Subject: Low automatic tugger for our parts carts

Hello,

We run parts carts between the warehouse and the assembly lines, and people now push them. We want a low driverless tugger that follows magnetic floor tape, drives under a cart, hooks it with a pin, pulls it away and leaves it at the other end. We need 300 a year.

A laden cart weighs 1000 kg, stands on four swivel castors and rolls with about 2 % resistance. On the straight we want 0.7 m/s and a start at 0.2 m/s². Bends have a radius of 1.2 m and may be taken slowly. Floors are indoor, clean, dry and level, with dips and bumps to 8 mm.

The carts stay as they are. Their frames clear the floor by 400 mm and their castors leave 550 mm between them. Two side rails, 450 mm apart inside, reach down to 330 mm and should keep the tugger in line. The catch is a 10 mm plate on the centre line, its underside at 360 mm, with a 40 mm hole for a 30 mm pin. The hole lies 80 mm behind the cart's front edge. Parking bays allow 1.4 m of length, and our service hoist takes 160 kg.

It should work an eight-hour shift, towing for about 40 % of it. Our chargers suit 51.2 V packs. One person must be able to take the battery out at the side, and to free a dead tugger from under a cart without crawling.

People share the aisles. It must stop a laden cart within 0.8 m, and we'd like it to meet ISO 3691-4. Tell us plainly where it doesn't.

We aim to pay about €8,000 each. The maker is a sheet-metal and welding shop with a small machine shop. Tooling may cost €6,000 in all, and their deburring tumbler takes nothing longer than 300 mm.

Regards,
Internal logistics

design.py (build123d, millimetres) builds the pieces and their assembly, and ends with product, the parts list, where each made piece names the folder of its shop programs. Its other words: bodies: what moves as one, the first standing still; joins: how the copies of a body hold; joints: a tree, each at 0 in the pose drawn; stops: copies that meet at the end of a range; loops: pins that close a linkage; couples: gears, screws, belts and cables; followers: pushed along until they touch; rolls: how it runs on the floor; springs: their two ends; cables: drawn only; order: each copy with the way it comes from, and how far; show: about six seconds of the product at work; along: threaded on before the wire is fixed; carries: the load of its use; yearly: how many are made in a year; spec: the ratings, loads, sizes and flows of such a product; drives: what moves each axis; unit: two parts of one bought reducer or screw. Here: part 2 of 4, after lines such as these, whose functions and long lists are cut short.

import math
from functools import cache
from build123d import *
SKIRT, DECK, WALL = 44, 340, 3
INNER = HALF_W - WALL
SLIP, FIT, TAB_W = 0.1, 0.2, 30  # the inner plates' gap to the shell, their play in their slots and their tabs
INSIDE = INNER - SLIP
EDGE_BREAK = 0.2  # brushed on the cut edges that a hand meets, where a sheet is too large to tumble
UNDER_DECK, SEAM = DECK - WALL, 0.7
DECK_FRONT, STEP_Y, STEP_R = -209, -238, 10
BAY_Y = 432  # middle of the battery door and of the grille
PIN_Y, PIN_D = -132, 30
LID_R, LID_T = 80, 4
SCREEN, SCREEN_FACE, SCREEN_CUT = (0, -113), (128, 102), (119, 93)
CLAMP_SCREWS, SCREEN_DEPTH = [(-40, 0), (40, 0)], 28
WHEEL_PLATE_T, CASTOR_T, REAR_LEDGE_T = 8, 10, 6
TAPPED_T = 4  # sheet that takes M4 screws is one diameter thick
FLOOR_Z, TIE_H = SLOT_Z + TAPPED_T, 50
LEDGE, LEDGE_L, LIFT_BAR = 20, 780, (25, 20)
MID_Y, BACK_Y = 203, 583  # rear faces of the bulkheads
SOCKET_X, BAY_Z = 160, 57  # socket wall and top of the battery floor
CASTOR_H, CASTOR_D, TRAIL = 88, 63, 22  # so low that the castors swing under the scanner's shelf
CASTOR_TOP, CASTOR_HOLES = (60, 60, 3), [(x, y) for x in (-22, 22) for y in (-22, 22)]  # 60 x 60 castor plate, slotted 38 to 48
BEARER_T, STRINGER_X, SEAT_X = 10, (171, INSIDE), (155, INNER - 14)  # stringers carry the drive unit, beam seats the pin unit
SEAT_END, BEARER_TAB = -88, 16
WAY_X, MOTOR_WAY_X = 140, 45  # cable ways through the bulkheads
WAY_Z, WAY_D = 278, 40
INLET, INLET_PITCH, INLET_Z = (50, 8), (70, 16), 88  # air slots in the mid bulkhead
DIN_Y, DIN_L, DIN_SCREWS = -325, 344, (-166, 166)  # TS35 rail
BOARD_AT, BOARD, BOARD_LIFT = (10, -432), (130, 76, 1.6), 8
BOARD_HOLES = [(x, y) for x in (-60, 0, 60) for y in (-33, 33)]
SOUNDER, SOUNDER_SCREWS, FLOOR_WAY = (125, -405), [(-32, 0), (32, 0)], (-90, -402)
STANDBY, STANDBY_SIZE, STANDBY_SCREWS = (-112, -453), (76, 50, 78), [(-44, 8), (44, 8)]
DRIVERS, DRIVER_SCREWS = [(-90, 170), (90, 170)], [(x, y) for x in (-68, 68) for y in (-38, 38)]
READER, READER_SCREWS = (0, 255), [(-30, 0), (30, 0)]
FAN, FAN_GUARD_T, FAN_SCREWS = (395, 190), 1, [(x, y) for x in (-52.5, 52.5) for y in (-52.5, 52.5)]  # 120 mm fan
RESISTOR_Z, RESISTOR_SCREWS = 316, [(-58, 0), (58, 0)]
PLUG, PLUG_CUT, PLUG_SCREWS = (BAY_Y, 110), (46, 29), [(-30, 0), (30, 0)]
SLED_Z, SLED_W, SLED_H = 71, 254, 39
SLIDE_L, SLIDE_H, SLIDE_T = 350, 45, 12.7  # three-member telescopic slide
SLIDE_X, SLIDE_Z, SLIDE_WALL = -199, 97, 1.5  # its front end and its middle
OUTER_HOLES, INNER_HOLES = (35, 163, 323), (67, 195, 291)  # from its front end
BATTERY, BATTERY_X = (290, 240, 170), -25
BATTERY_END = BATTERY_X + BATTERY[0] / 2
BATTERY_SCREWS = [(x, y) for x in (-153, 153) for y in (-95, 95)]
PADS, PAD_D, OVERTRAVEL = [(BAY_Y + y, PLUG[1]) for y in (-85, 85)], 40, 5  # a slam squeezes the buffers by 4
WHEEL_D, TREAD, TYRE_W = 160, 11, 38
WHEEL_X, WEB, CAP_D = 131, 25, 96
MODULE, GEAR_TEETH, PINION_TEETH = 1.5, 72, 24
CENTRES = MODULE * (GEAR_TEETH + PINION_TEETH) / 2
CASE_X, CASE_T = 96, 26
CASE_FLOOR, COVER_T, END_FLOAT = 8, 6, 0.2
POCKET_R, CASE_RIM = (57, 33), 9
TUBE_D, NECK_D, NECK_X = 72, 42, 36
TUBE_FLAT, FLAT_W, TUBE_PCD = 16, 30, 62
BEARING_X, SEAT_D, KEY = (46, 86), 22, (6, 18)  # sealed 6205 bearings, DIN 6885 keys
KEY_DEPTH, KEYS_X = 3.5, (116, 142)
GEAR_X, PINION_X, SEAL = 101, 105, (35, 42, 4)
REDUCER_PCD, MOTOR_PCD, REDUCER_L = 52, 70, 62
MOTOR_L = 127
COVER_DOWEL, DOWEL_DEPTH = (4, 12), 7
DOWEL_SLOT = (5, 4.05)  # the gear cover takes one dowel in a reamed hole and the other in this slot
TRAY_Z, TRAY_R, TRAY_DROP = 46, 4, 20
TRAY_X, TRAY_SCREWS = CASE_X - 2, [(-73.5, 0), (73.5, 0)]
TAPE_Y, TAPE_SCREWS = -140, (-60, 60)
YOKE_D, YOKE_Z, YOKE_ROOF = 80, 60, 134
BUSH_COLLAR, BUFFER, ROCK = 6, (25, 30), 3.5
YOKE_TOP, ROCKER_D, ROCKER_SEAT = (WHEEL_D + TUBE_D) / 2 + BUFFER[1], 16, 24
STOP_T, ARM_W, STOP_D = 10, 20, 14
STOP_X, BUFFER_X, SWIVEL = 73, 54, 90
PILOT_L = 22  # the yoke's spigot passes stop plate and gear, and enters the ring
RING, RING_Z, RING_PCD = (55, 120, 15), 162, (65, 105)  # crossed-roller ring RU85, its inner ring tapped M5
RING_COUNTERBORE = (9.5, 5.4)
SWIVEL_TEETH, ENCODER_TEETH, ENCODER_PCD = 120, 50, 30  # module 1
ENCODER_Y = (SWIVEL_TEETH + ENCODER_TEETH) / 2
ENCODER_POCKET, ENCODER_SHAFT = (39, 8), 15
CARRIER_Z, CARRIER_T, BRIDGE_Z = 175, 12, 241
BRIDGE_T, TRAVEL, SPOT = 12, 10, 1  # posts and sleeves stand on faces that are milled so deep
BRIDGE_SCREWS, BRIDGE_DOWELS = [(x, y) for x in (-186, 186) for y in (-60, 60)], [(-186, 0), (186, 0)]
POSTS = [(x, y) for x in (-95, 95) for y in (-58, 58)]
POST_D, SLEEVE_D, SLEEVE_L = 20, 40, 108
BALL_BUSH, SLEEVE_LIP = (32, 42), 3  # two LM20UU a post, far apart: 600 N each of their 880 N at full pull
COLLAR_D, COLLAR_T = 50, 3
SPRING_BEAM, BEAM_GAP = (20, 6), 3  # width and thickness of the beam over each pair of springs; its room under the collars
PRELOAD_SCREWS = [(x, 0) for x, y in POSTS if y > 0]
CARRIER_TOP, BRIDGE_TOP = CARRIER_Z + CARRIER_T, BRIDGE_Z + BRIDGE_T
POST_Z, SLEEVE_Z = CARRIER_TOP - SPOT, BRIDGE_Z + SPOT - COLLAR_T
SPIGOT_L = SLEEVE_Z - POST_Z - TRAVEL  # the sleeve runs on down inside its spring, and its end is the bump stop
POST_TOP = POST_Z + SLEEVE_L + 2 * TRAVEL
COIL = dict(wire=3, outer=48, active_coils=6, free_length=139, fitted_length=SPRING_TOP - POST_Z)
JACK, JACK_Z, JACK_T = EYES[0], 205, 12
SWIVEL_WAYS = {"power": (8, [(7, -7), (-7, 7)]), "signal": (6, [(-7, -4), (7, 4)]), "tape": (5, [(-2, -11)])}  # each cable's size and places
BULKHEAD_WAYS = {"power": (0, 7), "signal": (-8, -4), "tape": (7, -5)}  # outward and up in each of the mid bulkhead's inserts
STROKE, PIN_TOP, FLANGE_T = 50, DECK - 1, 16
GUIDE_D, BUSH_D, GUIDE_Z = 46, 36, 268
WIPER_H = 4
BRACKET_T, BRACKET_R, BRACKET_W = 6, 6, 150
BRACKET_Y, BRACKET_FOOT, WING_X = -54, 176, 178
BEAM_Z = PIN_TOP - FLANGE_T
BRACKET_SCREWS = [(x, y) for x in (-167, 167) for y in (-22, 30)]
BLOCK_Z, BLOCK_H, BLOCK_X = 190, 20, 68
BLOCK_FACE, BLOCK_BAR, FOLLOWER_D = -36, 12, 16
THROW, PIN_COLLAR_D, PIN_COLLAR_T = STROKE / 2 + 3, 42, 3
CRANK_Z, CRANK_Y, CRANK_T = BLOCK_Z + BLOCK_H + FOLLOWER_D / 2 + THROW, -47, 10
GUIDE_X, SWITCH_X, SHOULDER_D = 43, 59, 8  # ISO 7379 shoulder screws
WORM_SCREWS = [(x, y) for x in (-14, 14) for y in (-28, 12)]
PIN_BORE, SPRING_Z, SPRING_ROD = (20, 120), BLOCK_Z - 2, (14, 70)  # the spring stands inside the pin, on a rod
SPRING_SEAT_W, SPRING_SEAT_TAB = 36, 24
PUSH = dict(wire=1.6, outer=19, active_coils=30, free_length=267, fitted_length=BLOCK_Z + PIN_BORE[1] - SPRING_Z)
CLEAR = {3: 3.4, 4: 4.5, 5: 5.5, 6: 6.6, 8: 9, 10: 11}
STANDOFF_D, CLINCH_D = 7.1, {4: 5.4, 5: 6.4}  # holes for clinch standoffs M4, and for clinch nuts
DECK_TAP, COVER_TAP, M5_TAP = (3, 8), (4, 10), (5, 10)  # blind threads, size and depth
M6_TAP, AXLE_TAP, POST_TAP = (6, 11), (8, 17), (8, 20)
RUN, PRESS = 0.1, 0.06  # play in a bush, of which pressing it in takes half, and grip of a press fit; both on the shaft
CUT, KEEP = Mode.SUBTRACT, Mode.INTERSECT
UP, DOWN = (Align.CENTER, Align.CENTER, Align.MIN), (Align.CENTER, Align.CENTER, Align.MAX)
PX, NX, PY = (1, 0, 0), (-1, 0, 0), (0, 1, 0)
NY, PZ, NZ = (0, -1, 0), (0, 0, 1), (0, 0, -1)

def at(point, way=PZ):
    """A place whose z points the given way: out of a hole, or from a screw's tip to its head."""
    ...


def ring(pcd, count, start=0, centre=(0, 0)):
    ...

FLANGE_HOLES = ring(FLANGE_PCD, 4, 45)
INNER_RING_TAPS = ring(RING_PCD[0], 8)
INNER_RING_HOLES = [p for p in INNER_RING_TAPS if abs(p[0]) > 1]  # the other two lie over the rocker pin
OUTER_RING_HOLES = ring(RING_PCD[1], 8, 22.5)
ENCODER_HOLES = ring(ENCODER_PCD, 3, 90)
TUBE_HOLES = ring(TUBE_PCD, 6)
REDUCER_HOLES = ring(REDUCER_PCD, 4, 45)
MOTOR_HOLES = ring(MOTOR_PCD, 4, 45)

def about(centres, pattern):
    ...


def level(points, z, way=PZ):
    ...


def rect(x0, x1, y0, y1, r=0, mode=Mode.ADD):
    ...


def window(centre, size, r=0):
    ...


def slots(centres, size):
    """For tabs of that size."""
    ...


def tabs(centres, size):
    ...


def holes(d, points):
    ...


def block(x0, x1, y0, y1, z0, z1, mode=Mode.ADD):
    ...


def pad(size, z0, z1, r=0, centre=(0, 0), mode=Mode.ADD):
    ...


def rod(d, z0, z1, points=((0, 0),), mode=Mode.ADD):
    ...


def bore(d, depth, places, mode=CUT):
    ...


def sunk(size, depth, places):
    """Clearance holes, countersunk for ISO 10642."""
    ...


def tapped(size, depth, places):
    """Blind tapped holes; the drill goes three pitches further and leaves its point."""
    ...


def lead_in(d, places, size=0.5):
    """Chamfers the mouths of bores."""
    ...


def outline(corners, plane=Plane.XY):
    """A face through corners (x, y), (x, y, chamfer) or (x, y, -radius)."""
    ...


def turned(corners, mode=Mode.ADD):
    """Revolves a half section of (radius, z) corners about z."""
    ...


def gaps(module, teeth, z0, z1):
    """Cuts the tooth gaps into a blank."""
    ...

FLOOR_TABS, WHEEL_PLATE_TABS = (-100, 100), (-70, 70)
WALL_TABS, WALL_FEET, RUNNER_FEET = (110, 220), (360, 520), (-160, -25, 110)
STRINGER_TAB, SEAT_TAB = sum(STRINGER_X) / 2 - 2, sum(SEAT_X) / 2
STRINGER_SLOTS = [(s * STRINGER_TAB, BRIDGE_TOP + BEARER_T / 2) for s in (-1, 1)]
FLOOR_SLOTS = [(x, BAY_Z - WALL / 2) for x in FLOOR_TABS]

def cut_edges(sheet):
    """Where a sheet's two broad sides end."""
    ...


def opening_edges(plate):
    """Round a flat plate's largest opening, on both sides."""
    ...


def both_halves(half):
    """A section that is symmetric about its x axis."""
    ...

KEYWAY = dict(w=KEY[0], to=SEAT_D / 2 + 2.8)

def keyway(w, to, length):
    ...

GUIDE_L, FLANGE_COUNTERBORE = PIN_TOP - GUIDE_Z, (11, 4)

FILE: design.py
def make_lift_bar():
    with BuildPart() as p:
        Box(2 * (INNER - LEDGE), *LIFT_BAR, align=DOWN)
        bore(12, LIFT_BAR[1], [at((0, 0, 0))])  # takes a DIN 580 M12 lifting eye
    return p.part


def on_left(points):
    return [p for p in points if p[0] > 0]


def make_stringer():
    """The left one; turned over, it is the right one."""
    front, back = STEP_Y + WALL, MID_Y - TAPPED_T
    with BuildPart() as p:
        with BuildSketch():
            rect(*STRINGER_X, front, back)
            rect(STRINGER_TAB - BEARER_TAB / 2, STRINGER_TAB + BEARER_TAB / 2, STEP_Y, MID_Y)
            holes(8, on_left(BRIDGE_SCREWS))
            holes(6, on_left(BRIDGE_DOWELS))
        extrude(amount=BEARER_T / 2, both=True)
    return p.part


SEAT_SCREWS = on_left(about([(0, PIN_Y)], BRACKET_SCREWS))


def make_beam_seat():
    """The left one; turned over, it is the right one. The ledge lies on it beside the pin bracket."""
    with BuildPart() as p:
        with BuildSketch():
            rect(*SEAT_X, STEP_Y + WALL, SEAT_END)
            tabs([(SEAT_TAB, STEP_Y + WALL)], (BEARER_TAB, 2 * WALL))
            holes(6, SEAT_SCREWS)
        extrude(amount=BEARER_T / 2, both=True)
    return p.part


def make_tie_plate():
    """Leads the cables that flex with the lid; its origin is in the middle of its grommet."""
    r = WAY_D / 2 + 7
    with BuildPart() as p:
        with BuildSketch():
            Circle(r)
            rect(-r, r, -TIE_H, 0)
            Circle(WAY_D / 2, mode=CUT)
        extrude(amount=TAPPED_T)
    return p.part


def make_mid_bulkhead():
    with BuildPart() as p:
        with BuildSketch():
            rect(-INSIDE, INSIDE, SKIRT, UNDER_DECK)
            for s in (-1, 1):
                window((s * INNER, UNDER_DECK), (2 * LEDGE + 2 * FIT, 2 * LEDGE))
            slots(STRINGER_SLOTS, (BEARER_TAB, BEARER_T))
            slots(FLOOR_SLOTS, (TAB_W, WALL))
            holes(WAY_D, [(s * x, WAY_Z) for s in (-1, 1) for x in (WAY_X, MOTOR_WAY_X)])
            holes(4, MID_TAPS)
            with Locations((0, INLET_Z)), GridLocations(*INLET_PITCH, 5, 2):
                SlotOverall(*INLET, mode=CUT)
        extrude(amount=TAPPED_T)
        chamfer([e for e in cut_edges(p.part) if abs(e.center().X) < SLIP or abs(e.center().Y - INLET_Z) < INLET_PITCH[1]], EDGE_BREAK)
    return p.part


def make_rear_bulkhead():
    with BuildPart() as p:
        with BuildSketch():
            rect(-INSIDE, INSIDE, SKIRT, UNDER_DECK)
            rect(-130, 130, 180, 295, 20, CUT)
            slots(FLOOR_SLOTS, (TAB_W, WALL))
            slots([(x, CASTOR_H + WHEEL_PLATE_T / 2) for x in WHEEL_PLATE_TABS], (TAB_W, WHEEL_PLATE_T))
            slots([(SOCKET_X + TAPPED_T / 2, z) for z in WALL_TABS], (TAPPED_T, TAB_W))
        extrude(amount=WALL)
        chamfer(opening_edges(p.part) + [e for way in (0, -1) for e in cut_edges(p.part).group_by(Axis.Y)[way]], EDGE_BREAK)
    return p.part


MID_TAPS = about(DRIVERS, DRIVER_SCREWS) + about([(0, RESISTOR_Z)], RESISTOR_SCREWS)
RUNNER_FACE = SLED_W / 2 + SLIDE_T  # from the middle of the bay
RUNNERS_Y = [BAY_Y + s * (RUNNER_FACE + TAPPED_T / 2) for s in (-1, 1)]


def make_battery_floor():
    with BuildPart() as p:
        with BuildSketch():
            rect(-INSIDE, INSIDE, MID_Y, BACK_Y - WALL)
            for x in FLOOR_TABS:
                rect(x - TAB_W / 2, x + TAB_W / 2, MID_Y - TAPPED_T, BACK_Y)
            slots([(SOCKET_X + TAPPED_T / 2, y) for y in WALL_FEET], (TAPPED_T, TAB_W))
            slots([(x, y) for x in RUNNER_FEET for y in RUNNERS_Y], (TAB_W, TAPPED_T))
            holes(CLEAR[4], about([READER], READER_SCREWS))
            holes(14, about([READER], [(0, 12)]))
        extrude(amount=WALL)
    return p.part


def make_socket_wall():
    with BuildPart() as p:
        with BuildSketch():
            rect(BAY_Y - 125, BACK_Y - WALL, BAY_Z, 260)
            tabs([(y, BAY_Z) for y in WALL_FEET], (TAB_W, 2 * WALL))
            tabs([(BACK_Y - WALL, z) for z in WALL_TABS], (2 * WALL, TAB_W))
            for y in range(-50, 51, 10):  # too narrow for a finger
                with Locations((FAN[0], FAN[1] + y)):
                    SlotOverall(2 * round(math.sqrt(57 ** 2 - y ** 2)), 6.5, mode=CUT)
            window(PLUG, PLUG_CUT, 1)
            holes(CLEAR[8], PADS)
            holes(4, about([FAN], FAN_SCREWS) + about([PLUG], PLUG_SCREWS))
        extrude(amount=TAPPED_T)
    return p.part


# ================================================================ Battery drawer
RUNNER_HOLES = [(SLIDE_X + x, SLIDE_Z) for x in OUTER_HOLES]
SLED_HOLES = [at((SLIDE_X + x, s * SLED_W / 2, SLIDE_Z - SLED_Z), (0, s, 0)) for s in (-1, 1) for x in INNER_HOLES]
BATTERY_NUTS = about([(BATTERY_X, 0)], BATTERY_SCREWS)


def make_sled():
    """A channel between the slides; its origin is in the middle of the bay, on its underside."""
    side = SLED_W / 2
    with BuildPart() as p:
        half = [(side - WALL, WALL, -WALL), (side - WALL, SLED_H), (side, SLED_H), (side, 0, -2 * WALL)]
        extrude(outline(half + [(-c[0], *c[1:]) for c in half[::-1]], Plane.YZ.offset(-INNER)), INNER + BATTERY_END + 22, dir=PX)
        pad((BATTERY[0] - 60, BATTERY[1] - 80), 0, WALL, 15, (BATTERY_X, 0), CUT)
        pad((32, 22), 0, WALL, 2, (-INNER, 0), CUT)  # the latch's bolt passes here
        rod(CLINCH_D[5], 0, WALL, BATTERY_NUTS, CUT)
        bore(CLEAR[4], WALL, SLED_HOLES)
    return p.part


def make_runner():
    """Stands in the battery floor and carries a slide."""
    with BuildPart() as p:
        with BuildSketch():
            rect(SLIDE_X + 4, SLIDE_X + SLIDE_L - 4, BAY_Z, SLIDE_Z + SLIDE_H / 2)
            tabs([(x, BAY_Z) for x in RUNNER_FEET], (TAB_W, 2 * WALL))
            holes(4, RUNNER_HOLES)
        extrude(amount=TAPPED_T / 2, both=True)
    return p.part


# A slide has x along it from its front end, and z from the runner toward the sled. Lugs end each member's travel at half the length.
MIDDLE_Z, INNER_Z, LUG_L = (4.2, 5.7), 8.7, 4
MIDDLE_L = SLIDE_L - 2 * OVERTRAVEL


def slide_member(half_section, length):
    extrude(outline(both_halves(half_section), Plane.ZY), length, dir=PX)


def slide_lugs(x, z0, z1):
    for y in (-8, 8):
        pad((LUG_L, 2), z0, z1, centre=(x + LUG_L / 2, y))


def make_slide_outer():
    half = SLIDE_H / 2
    with BuildPart() as p:
        slide_member([(0, -half, -2), (10.5, -half), (10.5, SLIDE_WALL - half), (SLIDE_WALL, SLIDE_WALL - half)], SLIDE_L)
        block(MIDDLE_L, SLIDE_L, -10, 10, 0, MIDDLE_Z[1])  # end stop with its soft bumper
        slide_lugs(0, SLIDE_WALL, MIDDLE_Z[0] - 0.5)
        rod(CLEAR[4], 0, SLIDE_WALL, [(x, 0) for x in OUTER_HOLES], CUT)
    return p.part


def make_slide_middle():
    half = SLIDE_H / 2 - SLIDE_WALL - 0.1
    with BuildPart() as p:
        slide_member([(MIDDLE_Z[0], -half), (10.5, -half), (10.5, -12.1), (MIDDLE_Z[1], -12.1)], MIDDLE_L)
        slide_lugs(SLIDE_L / 2 + LUG_L, SLIDE_WALL + 0.5, MIDDLE_Z[0])
        slide_lugs(0, MIDDLE_Z[1], INNER_Z - 0.5)
        rod(9, 0, SLIDE_T, [(x, 0) for x in OUTER_HOLES], CUT)
    return p.part


def make_slide_inner():
    with BuildPart() as p:
        slide_member([(INNER_Z, -10.5), (MIDDLE_Z[1] + 0.1, -10.5), (MIDDLE_Z[1] + 0.1, -12), (SLIDE_T, -12)], SLIDE_L - 10)
        block(-SLIDE_WALL, 0, -12, 12, MIDDLE_Z[0], SLIDE_T)  # takes the middle member home
        slide_lugs(SLIDE_L / 2 + LUG_L, MIDDLE_Z[1] + 0.5, INNER_Z)
        rod(9, 0, SLIDE_T, [(x, 0) for x in OUTER_HOLES], CUT)
        rod(4, 0, SLIDE_T, [(x, 0) for x in INNER_HOLES], CUT)
    return p.part


SOCKET_HOLES = [at((BATTERY[0] / 2, y, PLUG[1] - SLED_Z - WALL), PX) for y, _ in PLUG_SCREWS]


def make_battery():
    """It has four feet, and a handle over its middle."""
    top = BATTERY[2]
    with BuildPart() as p:
        pad(BATTERY[:2], 0, top, 6)
        chamfer(p.faces().sort_by(Axis.Z)[-1].edges(), 3)
        for x, y in BATTERY_SCREWS:
            pad((24, 30), 0, WALL, 4, (x - math.copysign(5, x), y))
        rod(CLEAR[5], 0, WALL, BATTERY_SCREWS, CUT)
        bow = [(70, top), (70, top + 27, -14), (-70, top + 27, -14), (-70, top), (-60, top), (-60, top + 22, -9), (60, top + 22, -9), (60, top)]
        extrude(outline(bow, Plane.XZ), 12, both=True)
        bore(4, 8, SOCKET_HOLES)
    return p.part


# The live half has sunk contacts. The pins stand on the vehicle, in a shroud that takes the socket first and centres it.
SOCKET, SOCKET_L, PLUG_PINS = (38, 21), 30, [(-11, 0), (11, 0), (0, 5)]
PLUG_GAP = SOCKET_X + TAPPED_T - BATTERY_END - SOCKET_L


def connector_flange():
    pad((72, 30), 0, 4, 3)
    bore(CLEAR[4], 4, level(PLUG_SCREWS, 4))


def make_drawer_socket():
    with BuildPart() as p:
        connector_flange()
        pad(SOCKET, 4, SOCKET_L, 2)
        chamfer(p.faces().sort_by(Axis.Z)[-1].edges(), 1.5)
        rod(6.2, 8, SOCKET_L, PLUG_PINS, CUT)
    return p.part


def make_drawer_plug():
    floor, mouth = OVERTRAVEL - PLUG_GAP, -PLUG_GAP - 12
    with BuildPart() as p:
        connector_flange()
        pad((PLUG_CUT[0] - 0.6, PLUG_CUT[1] - 0.6), mouth, 28, 2)
        pad((SOCKET[0] + 1, SOCKET[1] + 1), mouth, floor, 2, mode=CUT)
        rod(6, mouth + 2, floor, PLUG_PINS)
    return p.part


def make_drawer_buffer():
    with BuildPart() as p:
        rod(PAD_D, BATTERY_END - SOCKET_X, 0)
        rod(8, -10, 0, mode=CUT)
    return p.part


# ================================================================ Suspension and swivel
CARRIER_HOLE, BRIDGE_HOLE, SPOT_D = 88, 44, COLLAR_D + 2
CABLE_WAY, GUIDE_BORE, GUIDE_ENDS = (0, -4), 38, (-50, 12)
GUIDE_SEAT, GUIDE_BARB, GUIDE_RIM = BRIDGE_HOLE + 0.1, BRIDGE_HOLE + 0.7, BRIDGE_HOLE + 4
CABLE_GUIDE = [(GUIDE_BORE / 2, GUIDE_ENDS[0], -1.5), (BRIDGE_HOLE / 2 - 0.5, GUIDE_ENDS[0], 0.5), (BRIDGE_HOLE / 2 - 0.5, -BRIDGE_T - 5),
               (GUIDE_BARB / 2, -BRIDGE_T - 1), (GUIDE_BARB / 2, 0), (GUIDE_RIM / 2, 0), (GUIDE_RIM / 2, GUIDE_ENDS[1], -0.6),
               (GUIDE_BORE / 2, GUIDE_ENDS[1], -4)]
POST_L = POST_TOP - POST_Z
POST = [(0, 0), (POST_D / 2, 0, 0.3), (POST_D / 2, POST_L, 1), (0, POST_L)]
SLEEVE_TOP, SLEEVE_R, SEAT_L = SLEEVE_L - SPIGOT_L, (SLEEVE_D + PRESS) / 2, COLLAR_T + BRIDGE_T - SPOT
SLEEVE = [(BALL_BUSH[0] / 2, -SPIGOT_L, 0.5), (SLEEVE_D / 2 - 1, -SPIGOT_L, 0.5), (SLEEVE_D / 2 - 1, 0), (COLLAR_D / 2, 0, 0.5),
          (COLLAR_D / 2, COLLAR_T, 0.3), (SLEEVE_R, COLLAR_T), (SLEEVE_R, SEAT_L + 1), (SLEEVE_D / 2 - 0.3, SEAT_L + 3),
          (SLEEVE_D / 2 - 0.3, SLEEVE_TOP, 0.5), (POST_D / 2 + 0.5, SLEEVE_TOP, 0.3), (POST_D / 2 + 0.5, SLEEVE_TOP - SLEEVE_LIP),
          (BALL_BUSH[0] / 2, SLEEVE_TOP - SLEEVE_LIP)]
CLIP_GROOVE, CLIP_T, CLIP_Z = (33.7, 1.3), 1.2, 5 - SPIGOT_L  # circlip DIN 472 32 x 1.2; the groove's upper flank
BUSHES_Z = (CLIP_Z, SLEEVE_TOP - SLEEVE_LIP - BALL_BUSH[1])
BUSH_SPACER_L = BUSHES_Z[1] - BUSHES_Z[0] - BALL_BUSH[1] - 0.1
STOPS = [(s * STOP_X, (ARM_W + STOP_D) / 2) for s in (-1, 1)]
STOP_L, BUFFERS = CARRIER_Z - YOKE_TOP, [(BUFFER_X, 0), (-BUFFER_X, 0)]
STOP_POST = [(0, 0), (STOP_D / 2, 0, 0.5), (STOP_D / 2, STOP_L, 0.5), (0, STOP_L)]
BUSH_SPACER, JACK_SPACER = [[(d / 2, 0), (outer / 2, 0, 0.3), (outer / 2, length, 0.3), (d / 2, length)]
                            for d, outer, length in ((26, BALL_BUSH[0] - 0.3, BUSH_SPACER_L), (CLEAR[6], STOP_D, JACK_Z - CARRIER_TOP))]
RECESS, RECESS_D, PILOT_R = RING_Z + RING[2] - CARRIER_Z, RING[1] + 0.1, RING[0] / 2 - 0.01
YOKE_L = YOKE_TOP - YOKE_Z
YOKE = [(0, 0), (YOKE_D / 2, 0, 1), (YOKE_D / 2, YOKE_L, 0.5), (PILOT_R, YOKE_L), (PILOT_R, YOKE_L + PILOT_L, 1), (20, YOKE_L + PILOT_L, 2),
        (20, YOKE_ROOF - YOKE_Z - 1), (0, YOKE_ROOF - YOKE_Z - 1)]
FORK, ROCKER_L, ROCKER_SCREW_Y = TUBE_FLAT + BUSH_COLLAR + 0.25, 76, 31
HEAD_WAY_D, HEAD_WAYS = 10, [p for p in INNER_RING_HOLES if abs(p[1]) > 1]  # let the ring's screws up through the legs
SWIVEL_GEAR_T = RING_Z - YOKE_TOP - STOP_T
SWIVEL_GEAR = [(RING[0] / 2, 0, 0.6), (SWIVEL_TEETH / 2 + 1, 0), (SWIVEL_TEETH / 2 + 1, SWIVEL_GEAR_T - 1), (39, SWIVEL_GEAR_T - 1),
               (39, SWIVEL_GEAR_T), (RING[0] / 2, SWIVEL_GEAR_T, 0.5)]
ENCODER_GAP = 1  # the pinion's teeth clear the slewing ring above them, and the stop plate that swings in under them
ENCODER_Z = YOKE_TOP + STOP_T + ENCODER_GAP
ENCODER_FACE, ENCODER_SCREW = RING_Z - ENCODER_GAP - ENCODER_Z, at((0, 9, 12), PY)
ENCODER_SEAT = CARRIER_TOP - ENCODER_POCKET[1]
ENCODER_PINION = [(3, 0, 0.3), (ENCODER_TEETH / 2 + 1, 0), (ENCODER_TEETH / 2 + 1, ENCODER_FACE), (9, ENCODER_FACE), (9, 16, 0.5), (3, 16, 0.3)]


def make_post():
    with BuildPart() as p:
        turned(POST)
        tapped(*POST_TAP, [at((0, 0, POST_L)), at((0, 0, 0), NZ)])
    return p.part


def make_sleeve():
    with BuildPart() as p:
        turned(SLEEVE)
        rod(CLIP_GROOVE[0], CLIP_Z - CLIP_GROOVE[1], CLIP_Z, mode=CUT)
    return p.part


def make_bush_spacer():
    with BuildPart() as p:
        turned(BUSH_SPACER)
    return p.part


def make_circlip():
    with BuildPart() as p:
        with BuildSketch():
            Circle(CLIP_GROOVE[0] / 2)
            Circle(CLIP_GROOVE[0] / 2 - 3.2, mode=CUT)
            rect(0, CLIP_GROOVE[0], -4, 4, mode=CUT)
        extrude(amount=-CLIP_T)
    return p.part


def make_bridge():
    """It is bored, bushed and set on the drive unit at the bench, and screwed up under the stringers with it."""
    with BuildPart() as p:
        with BuildSketch():
            half = [(INNER - 3, -74, -5), (INNER - 3, 74, -5), (124, 88, -20)]
            add(outline(half + [(-x, y, r) for x, y, r in half[::-1]] + [(x, -88, -20) for x in (-124, 124)]))
            for s in (-1, 1):
                window((s * 148, 0), (44, 100), 10)
                window((s * 58, 0), (44, 44), 10)
            holes(CLEAR[6], BRIDGE_DOWELS)
            holes(SLEEVE_D, POSTS)
            holes(CLEAR[8], BRIDGE_SCREWS)
            holes(CLEAR[10], [JACK])
            holes(8, PRELOAD_SCREWS)
            holes(BRIDGE_HOLE, [CABLE_WAY])
        extrude(amount=BRIDGE_T)
        rod(SPOT_D, 0, SPOT, POSTS, CUT)
        lead_in(SLEEVE_D, level(POSTS, SPOT, NZ))
    return p.part


def make_spring_beam():
    """Slides on two sleeves; the preload screw presses on its middle."""
    ends = [(0, y) for _, y in on_left(POSTS)]
    with BuildPart() as p:
        with BuildSketch():
            Rectangle(SPRING_BEAM[0], ends[1][1] - ends[0][1])
            with Locations(*ends):
                Circle(SPOT_D / 2)
            holes(SLEEVE_D - 1, ends)
        extrude(amount=SPRING_BEAM[1])
    return p.part


def make_cable_guide():
    """Lines the bridge's hole and runs on down past the jack bar; its origin is on top of the bridge."""
    with BuildPart() as p:
        turned(CABLE_GUIDE)
        turned([(GUIDE_SEAT / 2, -BRIDGE_T), (BRIDGE_HOLE, -BRIDGE_T), (BRIDGE_HOLE, 0), (GUIDE_SEAT / 2, 0)], CUT)
    return p.part


def make_jack_bar():
    x, y = STOPS[1]
    with BuildPart() as p:
        with BuildSketch():
            half = [(20, JACK[1] - 10), (x + 9, y - 10, -6), (x + 9, y + 9, -6), (20, JACK[1] + 16)]
            add(outline(half + [(-c[0], *c[1:]) for c in half[::-1]]))
            holes(CLEAR[6], STOPS)
            holes(10, [JACK])
        extrude(amount=JACK_T)
    return p.part


def make_jack_spacer():
    with BuildPart() as p:
        turned(JACK_SPACER)
    return p.part


def make_cable_insert():
    """Grips the cables in the yoke, so that they twist only in their loops above it."""
    with BuildPart() as p:
        turned([(0, -18), (20.3, -18, 1), (20.3, 0), (24, 0), (24, 3), (0, 3)])
        for d, places in SWIVEL_WAYS.values():
            rod(d, -18, 3, places, CUT)
    return p.part


def make_bulkhead_insert():
    """Grips the swivel's cables at the far end of their loops; the left one's spare hole keeps its skin."""
    with BuildPart() as p:
        add(make_grommet(WAY_D, TAPPED_T, 1.5))
        rod(WAY_D - 1, -2, TAPPED_T + 2)
        for name, place in BULKHEAD_WAYS.items():
            rod(SWIVEL_WAYS[name][0], -2, TAPPED_T + 2, [place], CUT)
    return p.part


def coil(wire, outer, z0, z1):
    rod(outer, z0, z1)
    rod(outer - 2 * wire, z0, z1, mode=CUT)


def make_suspension_spring():
    with BuildPart() as p:
        coil(COIL["wire"], COIL["outer"], 0, COIL["fitted_length"])
    return p.part


def make_pin_spring():
    with BuildPart() as p:
        coil(PUSH["wire"], PUSH["outer"], 0, PUSH["fitted_length"])
    return p.part


def make_carrier():
    """The posts' screws pass through clearance holes, and are tightened once the bridge's bushes have lined the posts up."""
    with BuildPart() as p:
        with BuildSketch():
            half = [(124, -87, -28), (124, 87, -28), (36, 87, -8), (27, 110, -12)]
            add(outline(half + [(-c[0], *c[1:]) for c in half[::-1]]))
            Circle(CARRIER_HOLE / 2, mode=CUT)
            holes(CLEAR[8], POSTS)
            holes(20.2, [(0, ENCODER_Y)])
            holes(5, OUTER_RING_HOLES)
            holes(CLEAR[6], STOPS)
        extrude(amount=CARRIER_T)
        rod(RECESS_D, 0, RECESS, mode=CUT)  # locates the slewing ring
        lead_in(RECESS_D, [at((0, 0, 0), NZ)])
        bore(COIL["outer"] + 1, SPOT, level(POSTS, CARRIER_T))  # seats of posts and springs
        bore(*ENCODER_POCKET, level([(0, ENCODER_Y)], CARRIER_T))
        sunk(3, CARRIER_T, level(about([(0, ENCODER_Y)], ENCODER_HOLES), 0, NZ))
    return p.part

def make_stop_post():
    with BuildPart() as p:
        turned(STOP_POST)
        tapped(*M6_TAP, [at((0, 0, STOP_L))])
    return p.part


def make_stop_plate():
    with BuildPart() as p:
        with BuildSketch():
            Circle(YOKE_D / 2)
            SlotCenterToCenter(2 * BUFFER_X, BUFFER[0])
            rect(-ARM_W / 2, ARM_W / 2, -STOP_X - 9, 0, 3)
            Circle(RING[0] / 2 + 0.3, mode=CUT)
            holes(CLEAR[5], INNER_RING_HOLES)
        extrude(amount=STOP_T)
        sunk(6, STOP_T, level(BUFFERS, STOP_T))
    return p.part


def make_swivel_gear():
    with BuildPart() as p:
        turned(SWIVEL_GEAR)
        gaps(1, SWIVEL_TEETH, 0, SWIVEL_GEAR_T)
        bore(CLEAR[5], SWIVEL_GEAR_T, level(INNER_RING_HOLES, SWIVEL_GEAR_T))
    return p.part


def make_encoder_pinion():
    with BuildPart() as p:
        turned(ENCODER_PINION)
        gaps(1, ENCODER_TEETH, 0, ENCODER_FACE)
        bore(3, 9, [ENCODER_SCREW])
    return p.part


def make_yoke():
    z = WHEEL_D / 2 - YOKE_Z
    with BuildPart() as p:
        turned(YOKE)
        fork = both_halves([(0, FORK + 1), (1, FORK), (YOKE_ROOF - YOKE_Z, FORK)])
        extrude(outline([(y, up) for up, y in fork], Plane.YZ), YOKE_D, both=True, mode=CUT)
        bore(ROCKER_D, YOKE_D, [at((0, YOKE_D / 2, z), PY)])
        bore(6, z, [at((0, ROCKER_SCREW_Y, 0), NZ)])
        bore(CLEAR[5], YOKE_TOP - YOKE_ROOF, level(INNER_RING_HOLES, YOKE_L))
        bore(HEAD_WAY_D, YOKE_ROOF - YOKE_Z, level(HEAD_WAYS, 0, NZ))
    return p.part


ROCKER_PIN = [(0, 0), ((ROCKER_D - RUN) / 2, 0, 1), ((ROCKER_D - RUN) / 2, ROCKER_L, 1), (0, ROCKER_L)]
ROCKER_BUSH = [(ROCKER_D / 2, -15, 0.3), ((ROCKER_SEAT + PRESS) / 2, -15, 0.5), ((ROCKER_SEAT + PRESS) / 2, 0), (14.5, 0),
               (14.5, BUSH_COLLAR, 0.5), (ROCKER_D / 2, BUSH_COLLAR, 0.5)]


def make_rocker_pin():
    with BuildPart() as p:
        turned(ROCKER_PIN)
    return p.part


def make_rocker_bush():
    with BuildPart() as p:
        turned(ROCKER_BUSH)
    return p.part


def make_ring_outer():
    with BuildPart() as p:
        rod(RING[1], 0, RING[2])
        rod(85.1, 0, RING[2], mode=CUT)
        bore(CLEAR[5], RING[2], level(OUTER_RING_HOLES, 0, NZ))
        bore(*RING_COUNTERBORE, level(OUTER_RING_HOLES, 0, NZ))
    return p.part


def make_ring_inner():
    with BuildPart() as p:
        rod(85, 0, RING[2])
        rod(RING[0], 0, RING[2], mode=CUT)
        bore(5, RING[2], level(INNER_RING_TAPS, RING[2]))
    return p.part


def make_encoder():
    with BuildPart() as p:
        turned([(3.05, -4), (10, -4, 0.5), (10, 0), (19, 0), (19, 35, 2), (0, 35), (0, 12), (3.05, 12)])
        bore(3, 6, level(ENCODER_HOLES, 0, NZ))
    return p.part


def make_encoder_shaft():
    with BuildPart() as p:
        rod(5.98, -ENCODER_SHAFT, 11.9)
        block(-3, 3, 2.5, 4, -ENCODER_SHAFT, 10 - ENCODER_SHAFT, CUT)
    return p.part


def make_buffer():
    with BuildPart() as p:
        rod(BUFFER[0], -BUFFER[1], 0)
        rod(6, -8, 0, mode=CUT)
    return p.part


# ================================================================ Wheel drives
BEARING_D, BEARING_B, JOURNAL = 52, 15, 25
TUBE = both_halves([(0, BEARING_X[0] - 3), (22, BEARING_X[0] - 3), (22, BEARING_X[0]), (BEARING_D / 2, BEARING_X[0]), (BEARING_D / 2, CASE_X, 0.7),
                    (TUBE_D / 2, CASE_X, 0.5), (TUBE_D / 2, NECK_X), (NECK_D / 2, NECK_X)])
SPAN, AXLE_L = BEARING_X[1] - BEARING_X[0], WHEEL_X + WEB - 1 - BEARING_X[0]
AXLE_SHAFT = [(0, 0), (JOURNAL / 2, 0, 1), (JOURNAL / 2, BEARING_B), (15.5, BEARING_B, 0.3), (15.5, SPAN, 0.3), (JOURNAL / 2, SPAN),
              (JOURNAL / 2, SPAN + BEARING_B - 0.5, 0.7), (SEAT_D / 2 - 0.01, SPAN + BEARING_B - 0.5), (SEAT_D / 2 - 0.01, AXLE_L, 1), (0, AXLE_L)]
GEAR_R, GEAR_L, GEAR_FACE = MODULE * (GEAR_TEETH / 2 + 1), WHEEL_X - GEAR_X, (5, 19)
GEAR = [(SEAT_D / 2, 0, 0.5), (16.5, 0), (16.5, GEAR_FACE[0]), (GEAR_R, GEAR_FACE[0]), (GEAR_R, GEAR_FACE[1]), (SEAL[0] / 2, GEAR_FACE[1]),
        (SEAL[0] / 2, GEAR_L, 1), (SEAT_D / 2, GEAR_L, 0.5)]
PINION_R, PINION_L = MODULE * (PINION_TEETH / 2 + 1), 16
PINION_FACE, PINION_KEYWAY = 11.5, dict(w=5, to=9.3)
PINION = [(7, 0, 0.5), (PINION_R, 0), (PINION_R, PINION_L), (10.5, PINION_L), (10.5, PINION_FACE), (7, PINION_FACE)]
INPUT, AXLE_HOLE, REDUCER_PILOT = (-CENTRES, 0), 45, 40
COVER_SCREWS = [*[ring(2 * POCKET_R[0] + CASE_RIM, 1, a)[0] for a in (0, 58, -58, 116, -116)],
                *[ring(2 * POCKET_R[1] + CASE_RIM, 1, a, INPUT)[0] for a in (140, -140)]]
COVER_DOWELS = [(-54, 40), ring(2 * POCKET_R[0] + CASE_RIM, 1, -29)[0]]
BEARING_RECESS, TRAY_FLAT = GEAR_X - CASE_X + END_FLOAT, WHEEL_D / 2 - TRAY_Z
TRAY_HOLES = [at((0, -TRAY_FLAT, x), NY) for x, _ in TRAY_SCREWS]


def make_axle_tube():
    with BuildPart() as p:
        turned(TUBE)
        for s in (-1, 1):
            pad((10, NECK_D), -FLAT_W / 2, FLAT_W / 2, centre=(s * (TUBE_FLAT + 5), 0), mode=CUT)
            tapped(*M5_TAP, level(TUBE_HOLES, s * CASE_X, (0, 0, s)))
            lead_in(ROCKER_SEAT, [at((s * TUBE_FLAT, 0, 0), (s, 0, 0))])
        bore(ROCKER_SEAT, NECK_D, [at((NECK_D / 2, 0, 0), PX)])
        block(-TUBE_D, TUBE_D, -TUBE_D, -TRAY_FLAT, -CASE_X, CASE_X, CUT)  # the sensor tray's seat
        bore(6, TRAY_FLAT, TRAY_HOLES)
    return p.part


def make_axle():
    with BuildPart() as p:
        turned(AXLE_SHAFT)
        with BuildSketch(Plane.YZ.offset(SEAT_D / 2 - KEY_DEPTH)):
            with Locations(*[(0, x - BEARING_X[0]) for x in KEYS_X]):
                SlotOverall(KEY[1], KEY[0], rotation=90)
        extrude(amount=4, mode=CUT)
        tapped(*AXLE_TAP, [at((0, 0, AXLE_L))])
    return p.part


def make_key():
    with BuildPart() as p:
        with BuildSketch(Plane.YZ):
            SlotOverall(KEY[1] - 0.1, KEY[0] - 0.02, rotation=90)
        extrude(amount=KEY[0])
    return p.part


def make_gear():
    with BuildPart() as p:
        turned(GEAR)
        gaps(MODULE, GEAR_TEETH, *GEAR_FACE)
        keyway(**KEYWAY, length=GEAR_L)
    return p.part


def make_pinion():
    with BuildPart() as p:
        turned(PINION)
        gaps(MODULE, PINION_TEETH, 0, PINION_L)
        keyway(**PINION_KEYWAY, length=PINION_L)
    return p.part


def case_outline():
    big, small = (r + CASE_RIM for r in POCKET_R)
    lean = math.degrees(math.acos((small - big) / CENTRES))
    with BuildSketch() as s:
        Circle(big)
        with Locations(INPUT):
            Circle(small)
        Polygon(*ring(2 * big, 1, -lean), *ring(2 * big, 1, lean), *ring(2 * small, 1, lean, INPUT), *ring(2 * small, 1, -lean, INPUT), align=None)
    return s.sketch


def make_gear_case():
    with BuildPart() as p:
        extrude(case_outline(), CASE_T)
        rod(2 * POCKET_R[0], CASE_FLOOR, CASE_T, mode=CUT)
        rod(2 * POCKET_R[1], CASE_FLOOR, CASE_T, [INPUT], CUT)
        rod(AXLE_HOLE, 0, CASE_FLOOR, mode=CUT)
        rod(BEARING_D, 0, BEARING_RECESS, mode=CUT)  # the outer bearing is its pilot
        rod(REDUCER_PILOT, 0, CASE_FLOOR, [INPUT], CUT)
        lead_in(BEARING_D, [at((0, 0, 0), NZ)])
        lead_in(REDUCER_PILOT, [at(INPUT, NZ)])
        sunk(5, CASE_FLOOR, level(TUBE_HOLES + about([INPUT], REDUCER_HOLES), CASE_FLOOR))
        bore(COVER_DOWEL[0], DOWEL_DEPTH + 1, level(COVER_DOWELS, CASE_T))
        tapped(*COVER_TAP, level(COVER_SCREWS, CASE_T))
    return p.part


def dowel_slot():
    """It points at the other dowel, so that it only keeps the cover from turning."""
    (x0, y0), (x1, y1) = COVER_DOWELS
    with BuildSketch() as s:
        with Locations((x0, y0)):
            SlotOverall(*DOWEL_SLOT, rotation=math.degrees(math.atan2(y1 - y0, x1 - x0)))
    return s.sketch


def make_gear_cover():
    with BuildPart() as p:
        extrude(case_outline(), COVER_T)
        rod(SEAL[0] + 2, 0, COVER_T, mode=CUT)
        rod(SEAL[1], COVER_T - SEAL[2], COVER_T, mode=CUT)
        lead_in(SEAL[1], [at((0, 0, COVER_T))])
        bore(CLEAR[4], COVER_T, level(COVER_SCREWS, COVER_T))
        bore(COVER_DOWEL[0], COVER_T, level(COVER_DOWELS[1:], COVER_T))
        extrude(dowel_slot(), COVER_T, mode=CUT)
    return p.part


def make_seal(d, outer, width):
    """Its lip stands 0.3 inside the shaft that it presses on."""
    lip = d / 2 - 0.3
    with BuildPart() as p:
        turned([(lip, 0), (d / 2 + 1, 0), (d / 2 + 1.5, width - 1), (outer / 2 - 1, width - 1), (outer / 2 - 1, 0), (outer / 2, 0),
                (outer / 2, width), (d / 2 + 0.6, width), (lip, 1)])
    return p.part


HUB_SCREW = at((12, 5, 10 - REDUCER_L), PY)


def make_reducer():
    """Its output face is at z = 0; it takes a 60 mm servo flange."""
    with BuildPart() as p:
        pad((60, 60), -REDUCER_L, 18 - REDUCER_L, 4)
        turned([(0, 18 - REDUCER_L), (30, 18 - REDUCER_L), (30, 0, 0.5), (REDUCER_PILOT / 2 - 0.01, 0), (REDUCER_PILOT / 2 - 0.01, 3, 0.5), (0, 3)])
        rod(17.1, -REDUCER_L, 3, mode=CUT)
        rod(24.1, -REDUCER_L, -12, mode=CUT)
        rod(50, -REDUCER_L, 3.5 - REDUCER_L, mode=CUT)
        rod(38, -REDUCER_L, 16.5 - REDUCER_L, mode=CUT)
        bore(8, 25, [HUB_SCREW * Pos(0, 0, 25)])
        bore(5, 10, level(REDUCER_HOLES, 0))
        bore(4, 10, level(MOTOR_HOLES, -REDUCER_L, NZ))
    return p.part


def make_reducer_output():
    seat = PINION_X - CASE_X
    with BuildPart() as p:
        turned([(0, -26), (12, -26), (12, -12.1), (8.5, -12.1), (8.5, seat), (6.99, seat), (6.99, seat + PINION_FACE - 0.5, 0.5),
                (0, seat + PINION_FACE - 0.5)])
        block(4, 9, -2.49, 2.49, seat + 0.5, seat + PINION_FACE - 1)  # its key
        bore(5, 12, [at((0, 0, seat + PINION_FACE - 0.5))])
    return p.part


def make_reducer_input():
    with BuildPart() as p:
        turned([(7, 4 - REDUCER_L), (18, 4 - REDUCER_L), (18, 16 - REDUCER_L), (12, 16 - REDUCER_L), (12, -26.5), (0, -26.5), (0, 31 - REDUCER_L),
                (7, 31 - REDUCER_L)])
        block(0, 18, -0.5, 0.5, -REDUCER_L, 26 - REDUCER_L, CUT)  # slit of the clamping hub
        bore(7.5, 15, [HUB_SCREW * Pos(0, 0, 15)])
        bore(CLEAR[4], 5, [HUB_SCREW])
        bore(4, 22, [HUB_SCREW])
    return p.part


def make_motor():
    """Flange, stator, brake and encoder, from z = 0 backward."""
    with BuildPart() as p:
        pad((60, 60), -7, 0, 4)
        rod(49.98, 0, 3)
        extrude(outline([(x, y, 16.5) for x, y in ((30, -30), (30, 30), (-30, 30), (-30, -30))], Plane.XY.offset(-MOTOR_L)), MOTOR_L - 7)
        block(-11, 11, 30, 52, -62, -40)  # power and brake socket
        block(-9, 9, 30, 50, -120, -104)  # encoder socket
        rod(14.1, -MOTOR_L + 8, 3, mode=CUT)
        rod(31, -68, -16, mode=CUT)
        rod(44, -96, -88, mode=CUT)
        bore(CLEAR[4], 7, level(MOTOR_HOLES, 0))
    return p.part


def make_motor_rotor():
    with BuildPart() as p:
        rod(14, -MOTOR_L + 9, 30)
        rod(30, -67.9, -16.1)
        rod(43, -95, -89)  # brake disc
    return p.part


def make_sensor_tray():
    """Guards the front motor and carries the tape sensor; its origin is on top, under the axle."""
    inside, drop = TRAY_X - WALL, TRAY_DROP
    with BuildPart() as p:
        half = [(inside, -WALL, -TRAY_R), (inside, -drop), (TRAY_X, -drop), (TRAY_X, 0, -TRAY_R - WALL)]
        extrude(outline(half + [(-c[0], *c[1:]) for c in half[::-1]], Plane.XZ.offset(-30)), 30 - TAPE_Y + 16, dir=NY)
        bore(CLEAR[6], WALL, level(TRAY_SCREWS, 0))
        bore(CLEAR[4], WALL, level([(x, TAPE_Y) for x in TAPE_SCREWS], 0))
        bore(14, WALL, [at((-42, TAPE_Y, 0))])
    return p.part


def make_tape_sensor():
    with BuildPart() as p:
        pad((170, 28), -20, 0, 2)
        bore(4, 9, level([(x, 0) for x in TAPE_SCREWS], 0))
    return p.part


# ================================================================ Pin unit
PIN_BUSH = [(PIN_D / 2, -PIN_COLLAR_T, 1), (PIN_COLLAR_D / 2, -PIN_COLLAR_T, 0.5), (PIN_COLLAR_D / 2, 0), ((BUSH_D + PRESS) / 2, 0),
            ((BUSH_D + PRESS) / 2, GUIDE_L - WIPER_H, 1), (PIN_D / 2, GUIDE_L - WIPER_H, 0.5)]
BLOCK_MID, BRACKET_FACE = BLOCK_Z + BLOCK_H / 2, BRACKET_Y + BRACKET_T
PIN_BUFFER = (PIN_D, PIN_COLLAR_D, GUIDE_Z - PIN_COLLAR_T - BLOCK_Z - BLOCK_H - STROKE)  # meets the bush's collar at the end of the stroke
SWITCHES = [(-SWITCH_X, BLOCK_Z), (SWITCH_X, BLOCK_Z + BLOCK_H + STROKE)]  # each sees the block's edge in the last 2 mm of the stroke


def make_pin_bush():
    with BuildPart() as p:
        turned(PIN_BUSH)
    return p.part


def make_pin_bracket():
    """Its wings lie on the beam seats, so the whole unit lifts out once the deck is off."""
    under, back = BEAM_Z - BRACKET_T, 42
    with BuildPart() as p:
        fold = [(BRACKET_Y, BRACKET_FOOT), (BRACKET_FACE, BRACKET_FOOT), (BRACKET_FACE, under, -BRACKET_R), (back, under), (back, BEAM_Z),
                (BRACKET_Y, BEAM_Z, -BRACKET_R - BRACKET_T)]
        extrude(outline(fold, Plane.YZ), BRACKET_W / 2, both=True)
        with BuildSketch(Plane.XY.offset(under)):
            rect(-WING_X, WING_X, -34, back, 5)
        extrude(amount=BRACKET_T)
        bore(GUIDE_D + 0.4, BRACKET_T, [at((0, 0, BEAM_Z))])
        bore(6, BRACKET_T, level(FLANGE_HOLES, BEAM_Z))
        bore(CLEAR[6], BRACKET_T, level(BRACKET_SCREWS, BEAM_Z))
        with BuildSketch(Plane.XZ.offset(-BRACKET_FACE)):
            with Locations(*[(s * GUIDE_X, BLOCK_MID + STROKE / 2) for s in (-1, 1)]):
                SlotCenterToCenter(STROKE + 8, SHOULDER_D + 0.5, rotation=90)
            with Locations((0, CRANK_Z)):
                Circle(7)
            with Locations(*SWITCHES):
                Circle(8 / 2)
            tabs([(0, SPRING_Z - BRACKET_T / 2)], (SPRING_SEAT_TAB + FIT, BRACKET_T + FIT))
        extrude(amount=BRACKET_T, mode=CUT)
        sunk(4, BRACKET_T, [at((x, BRACKET_FACE, CRANK_Z + z), PY) for x, z in WORM_SCREWS])
    return p.part


def make_spring_seat():
    with BuildPart() as p:
        with BuildSketch():
            Circle(SPRING_SEAT_W / 2)
            rect(-SPRING_SEAT_W / 2, SPRING_SEAT_W / 2, BRACKET_FACE, 0)
            tabs([(0, BRACKET_FACE)], (SPRING_SEAT_TAB, 2 * BRACKET_T))
        extrude(amount=BRACKET_T)
        sunk(6, BRACKET_T, [at((0, 0, 0), NZ)])
    return p.part


SPRING_GUIDE = [(0, 0), (SPRING_ROD[0] / 2, 0, 0.3), (SPRING_ROD[0] / 2, SPRING_ROD[1], 2), (0, SPRING_ROD[1])]


def make_spring_guide():
    with BuildPart() as p:
        turned(SPRING_GUIDE)
        tapped(*M6_TAP, [at((0, 0, 0), NZ)])
    return p.part


BLOCK_BOSS = 24
GUIDE_HOLES = [at((s * GUIDE_X, BLOCK_FACE, BLOCK_H / 2), NY) for s in (-1, 1)]


def block_outline():
    back = BLOCK_FACE + BLOCK_BAR
    half = [(BLOCK_X, BLOCK_FACE), (BLOCK_X, back), (BLOCK_BOSS, back, -7), (BLOCK_BOSS, BLOCK_BOSS, -16)]
    return outline(half + [(-c[0], *c[1:]) for c in half[::-1]])


def make_pin_block():
    with BuildPart() as p:
        extrude(block_outline(), BLOCK_H)
        rod(PIN_D, 0, BLOCK_H, mode=CUT)
        lead_in(PIN_D, [at((0, 0, BLOCK_H))])
        bore(8, BLOCK_BOSS, [at((0, BLOCK_BOSS, BLOCK_H / 2), PY)])
        bore(6, BLOCK_BAR, GUIDE_HOLES)
    return p.part


CRANK_W = 20
CRANK_SCREW = at((0, CRANK_W / 2, CRANK_T / 2), PY)


def make_crank():
    """Its shaft is the z axis; the follower stands on -y."""
    with BuildPart() as p:
        with BuildSketch():
            with Locations((0, -THROW / 2)):
                SlotCenterToCenter(THROW, CRANK_W, rotation=90)
            Circle(4, mode=CUT)
            holes(5, [(0, -THROW)])
        extrude(amount=CRANK_T)
        lead_in(8, [at((0, 0, 0), NZ)])
        bore(5, CRANK_W / 2, [CRANK_SCREW])
    return p.part


def make_worm_motor():
    with BuildPart() as p:
        pad((40, 58), -34, 0, 4, (0, -9))
        bore(31, 57, [at((0, -38, -17), PY)], Mode.ADD)
        rod(8.1, -30, 0, mode=CUT)
        bore(4, 9, level(WORM_SCREWS, 0))
    return p.part


def make_worm_shaft():
    with BuildPart() as p:
        rod(7.98, -29.9, CRANK_Y + CRANK_T - BRACKET_Y - 0.5)
        block(-4, 4, 3, 5, 3, 30, CUT)
    return p.part


def make_limit_switch():
    """Its sensing face is at z = 0."""
    with BuildPart() as p:
        turned([(0, 0), (4, 0, 0.4), (4, 30), (3, 30), (3, 33), (0, 33)])
    return p.part


# ================================================================ Support wheels
AXLE_DROP, CASTOR_W = CASTOR_H - CASTOR_D / 2, 25
LEG_X, LEG_T = CASTOR_W / 2 + 1, 2.5


def castor_flange():
    pad(CASTOR_TOP[:2], -CASTOR_TOP[2], 0, 6)
    bore(CLEAR[6], CASTOR_TOP[2], level(CASTOR_HOLES, 0))


def make_castor_top():
    with BuildPart() as p:
        castor_flange()
        rod(44, -7, -CASTOR_TOP[2])
        rod(12, -15, -7)
        rod(18, -17, -15)
    return p.part


def fork_legs(top, trail):
    leg = [(-17, top), (trail - 10, -AXLE_DROP - 9, -6), (trail + 10, -AXLE_DROP - 9, -6), (17, top)]
    for x in (-LEG_X - LEG_T, LEG_X):
        extrude(outline(leg, Plane.YZ.offset(x)), LEG_T, dir=PX)
    bore(8, 2 * (LEG_X + LEG_T), [at((LEG_X + LEG_T, trail, -AXLE_DROP), PX)], Mode.ADD)


def make_castor_fork():
    with BuildPart() as p:
        rod(48, -14.9, -7.1)
        rod(12.1, -15, -7, mode=CUT)
        fork_legs(-14, TRAIL)
    return p.part


def make_fixed_fork():
    with BuildPart() as p:
        castor_flange()
        fork_legs(-2, 0)
    return p.part


def make_support_wheel():
    with BuildPart() as p:
        turned(both_halves([(4.04, LEG_X - 0.1), (10, LEG_X - 0.1), (10, 5), (22, 5), (22, CASTOR_W / 2), (CASTOR_D / 2, CASTOR_W / 2, -4)]))
    return p.part


# ================================================================ Electrics
DIN_H, SHOULDER_H = 7.5, 45
MODULES = {"Release relay": (-165, 12.8), "Radio": (-145, 26), "PLC": (-76, 110), "Safety relay": (-8, 22.5), "Fuse block": (14, 18),
           "Converter": (45, 40), "Pre-charge module": (76, 18), "Contactor": (109, 45), "Terminal block": (152, 38)}  # middle and width


def make_din_rail():
    with BuildPart() as p:
        half = [(13.5, 0), (13.5, DIN_H - 1), (17.5, DIN_H - 1), (17.5, DIN_H), (12.5, DIN_H), (12.5, 1)]
        extrude(outline(half + [(-y, z) for y, z in half[::-1]], Plane.YZ), DIN_L / 2, both=True)
        bore(CLEAR[4], 1, level([(x, 0) for x in DIN_SCREWS], 1))
    return p.part


def make_din_module(name):
    """A case with a terminal shoulder at each end; its sprung foot hooks under a TS35 rail."""
    with BuildPart() as p:
        half = [(17.6, DIN_H), (17.6, DIN_H - 1), (17, DIN_H - 1), (17.8, 4), (19, 4), (19, 24), (20.5, 24), (20.5, 4), (45, 4), (45, SHOULDER_H, 2),
                (25, SHOULDER_H), (25, 76, 3)]
        extrude(outline(half + [(-c[0], *c[1:]) for c in half[::-1]], Plane.YZ), MODULES[name][1] / 2, both=True)
    return p.part


def make_output_board():
    with BuildPart() as p:
        with BuildSketch():
            RectangleRounded(*BOARD[:2], 3)
            holes(3.2, BOARD_HOLES)
        extrude(amount=BOARD[2])
    return p.part


def make_sounder():
    with BuildPart() as p:
        with BuildSketch():
            SlotCenterToCenter(SOUNDER_SCREWS[1][0] * 2, 14)
            holes(CLEAR[4], SOUNDER_SCREWS)
        extrude(amount=3)
        turned([(0, 0), (25, 0), (25, 28, -4), (0, 28)])
        turned([(0, 0), (15, 0), (5, 8), (0, 8)], CUT)
    return p.part


def make_standby_battery():
    with BuildPart() as p:
        pad(STANDBY_SIZE[:2], 0, STANDBY_SIZE[2], 4)
        chamfer(p.faces().sort_by(Axis.Z)[-1].edges(), 2)
        with BuildSketch():
            SlotCenterPoint((0, STANDBY_SCREWS[1][1]), STANDBY_SCREWS[1], 12)
            holes(CLEAR[4], STANDBY_SCREWS)
        extrude(amount=3)
    return p.part


def make_driver():
    with BuildPart() as p:
        pad((150, 100), 0, 3, 3)
        pad((124, 100), 3, 44, 2)
        pad((116, 116), 28, 42)  # plug-in terminals, above and below
        with Locations((0, 0, 44)), GridLocations(10, 1, 11, 1):
            Box(4, 84, 8, mode=CUT)
        bore(CLEAR[4], 3, level(DRIVER_SCREWS, 3))
    return p.part


def make_resistor():
    with BuildPart() as p:
        pad((130, 30), 0, 3, 2)
        pad((102, 30), 3, 20)
        with Locations((0, 0, 20)), GridLocations(1, 6, 1, 4):
            Box(102, 2.5, 6, mode=CUT)
        bore(CLEAR[4], 3, level(RESISTOR_SCREWS, 3))
    return p.part


def make_reader():
    with BuildPart() as p:
        pad((80, 60), -26, 0, 5)
        bore(4, 9, level(READER_SCREWS, 0))
    return p.part


def make_fan():
    with BuildPart() as p:
        pad((120, 120), 0, 25, 6)
        rod(114, 0, 25, mode=CUT)
        rod(42, 22, 25)
        pad((116, 5), 22, 25)
        pad((5, 116), 22, 25)
        rod(5, 4, 22)
        bore(CLEAR[4], 25, level(FAN_SCREWS, 25))
    return p.part


def make_fan_guard():
    with BuildPart() as p:
        with BuildSketch():
            for r in range(58, 9, -8):
                Circle(r)
                Circle(r - 2, mode=CUT)
            for angle in (45, 135):
                SlotCenterToCenter(2 * math.hypot(*FAN_SCREWS[0]), 3, rotation=angle)
            with Locations(*FAN_SCREWS):
                Circle(4)
            holes(CLEAR[4], FAN_SCREWS)
        extrude(amount=FAN_GUARD_T)
    return p.part


def make_fan_rotor():
    with BuildPart() as p:
        rod(42, 2, 21.9)
        with Locations(*[Rot(0, 0, 360 * k / 7) * Pos(37, 0, 12) * Rot(35, 0, 0) for k in range(7)]):
            Box(34, 24, 1.5)
        rod(5.1, 3.9, 22, mode=CUT)
    return p.part


CLAMP_X, CLAMP_T = SCREEN_CUT[0] / 2 + 4, 2
CLAMP_Z = -SCREEN_DEPTH - 0.5  # the screws spring the strap toward the screen


def make_screen_clamp():
    """Its legs bear on the lid's underside; its origin is the screen's."""
    with BuildPart() as p:
        half = [(CLAMP_X, -LID_T), (CLAMP_X, CLAMP_Z, -CLAMP_T), (-CLAMP_X, CLAMP_Z, -CLAMP_T), (-CLAMP_X, -LID_T)]
        outer = [(math.copysign(CLAMP_X + CLAMP_T, c[0]), *((c[1] - CLAMP_T, -2 * CLAMP_T) if len(c) == 3 else c[1:])) for c in half[::-1]]
        extrude(outline(half + outer, Plane.XZ), 15, both=True)
        bore(CLEAR[4], CLAMP_T, level(CLAMP_SCREWS, CLAMP_Z))
    return p.part


def make_grommet(hole, wall, bead):
    """The bead is pushed through the wall, up to the flange."""
    r = hole / 2
    with BuildPart() as p:
        turned([(r - 2, -2, -1), (r - 0.3, -2), (r + bead, 0), (r, 0), (r, wall), (r + 1.5, wall), (r + 1.5, wall + 2), (r - 2, wall + 2, -1)])
    return p.part


# ================================================================ Standard parts
KEY_SIZE = {3: 2.5, 4: 3, 5: 4, 6: 5, 8: 6, 10: 8}


def socket(across, top, depth):
    with BuildSketch() as s:
        RegularPolygon(across / 2, 6, major_radius=False)
    extrude(Pos(0, 0, top - depth) * s.sketch, depth, mode=CUT)


@cache
def make_screw(standard, d, length):
    r, tip = d / 2, [(0, -length), (d / 2, -length, 0.1 * d)]
    with BuildPart() as p:
        if standard == "ISO4762":
            head = {3: 5.5, 4: 7, 5: 8.5, 6: 10, 8: 13, 10: 16}[d] / 2
            turned(tip + [(r, 0), (head, 0), (head, d, 0.1 * d), (0, d)])
            socket(KEY_SIZE[d], d, 0.55 * d)
        elif standard == "ISO7380":
            head = {3: 5.7, 4: 7.6, 5: 9.5, 6: 10.5, 8: 14}[d] / 2
            turned(tip + [(r, 0), (head, 0), (head, 0.2 * d), (0.6 * head, 0.55 * d, -0.5 * d), (0, 0.55 * d)])
            socket(0.62 * d, 0.55 * d, 0.35 * d)
        elif standard == "ISO10642":
            turned(tip + [(r, -0.62 * d), (1.12 * d, 0), (0, 0)])
            socket(0.62 * d, 0, 0.44 * d)
        elif standard == "ISO4026":
            turned(tip + [(r, 0), (0, 0)])
            socket(r, 0, 0.4 * length)
        else:
            head, high = {2.5: (2.4, 2.1), 3: (2.8, 2.4), 4: (4, 3.1)}[d]
            turned(tip + [(r, 0), (head, 0), (head, high, -0.6 * high), (0, high)])
            for size in ((d, 0.2 * d), (0.2 * d, d)):
                pad(size, 0.4 * high, high, mode=CUT)
    return p.part


def make_shoulder_screw(d, length, thread, thread_length):
    """z = 0 is where its shoulder seats."""
    head, high = {7: (5.5, 2.7), 8: (6.5, 5.5)}[d]
    with BuildPart() as p:
        turned([(0, -thread_length), (thread / 2, -thread_length, 0.5), (thread / 2, 0), (d / 2, 0), (d / 2, length), (head, length),
                (head, length + high, 0.5), (0, length + high)])
        socket(d / 2, length + high, 2.5)
    return p.part


def make_nut(d, across, height):
    with BuildPart() as p:
        with BuildSketch():
            RegularPolygon(across / 2, 6, major_radius=False)
            Circle(d / 2, mode=CUT)
        extrude(amount=height)
    return p.part
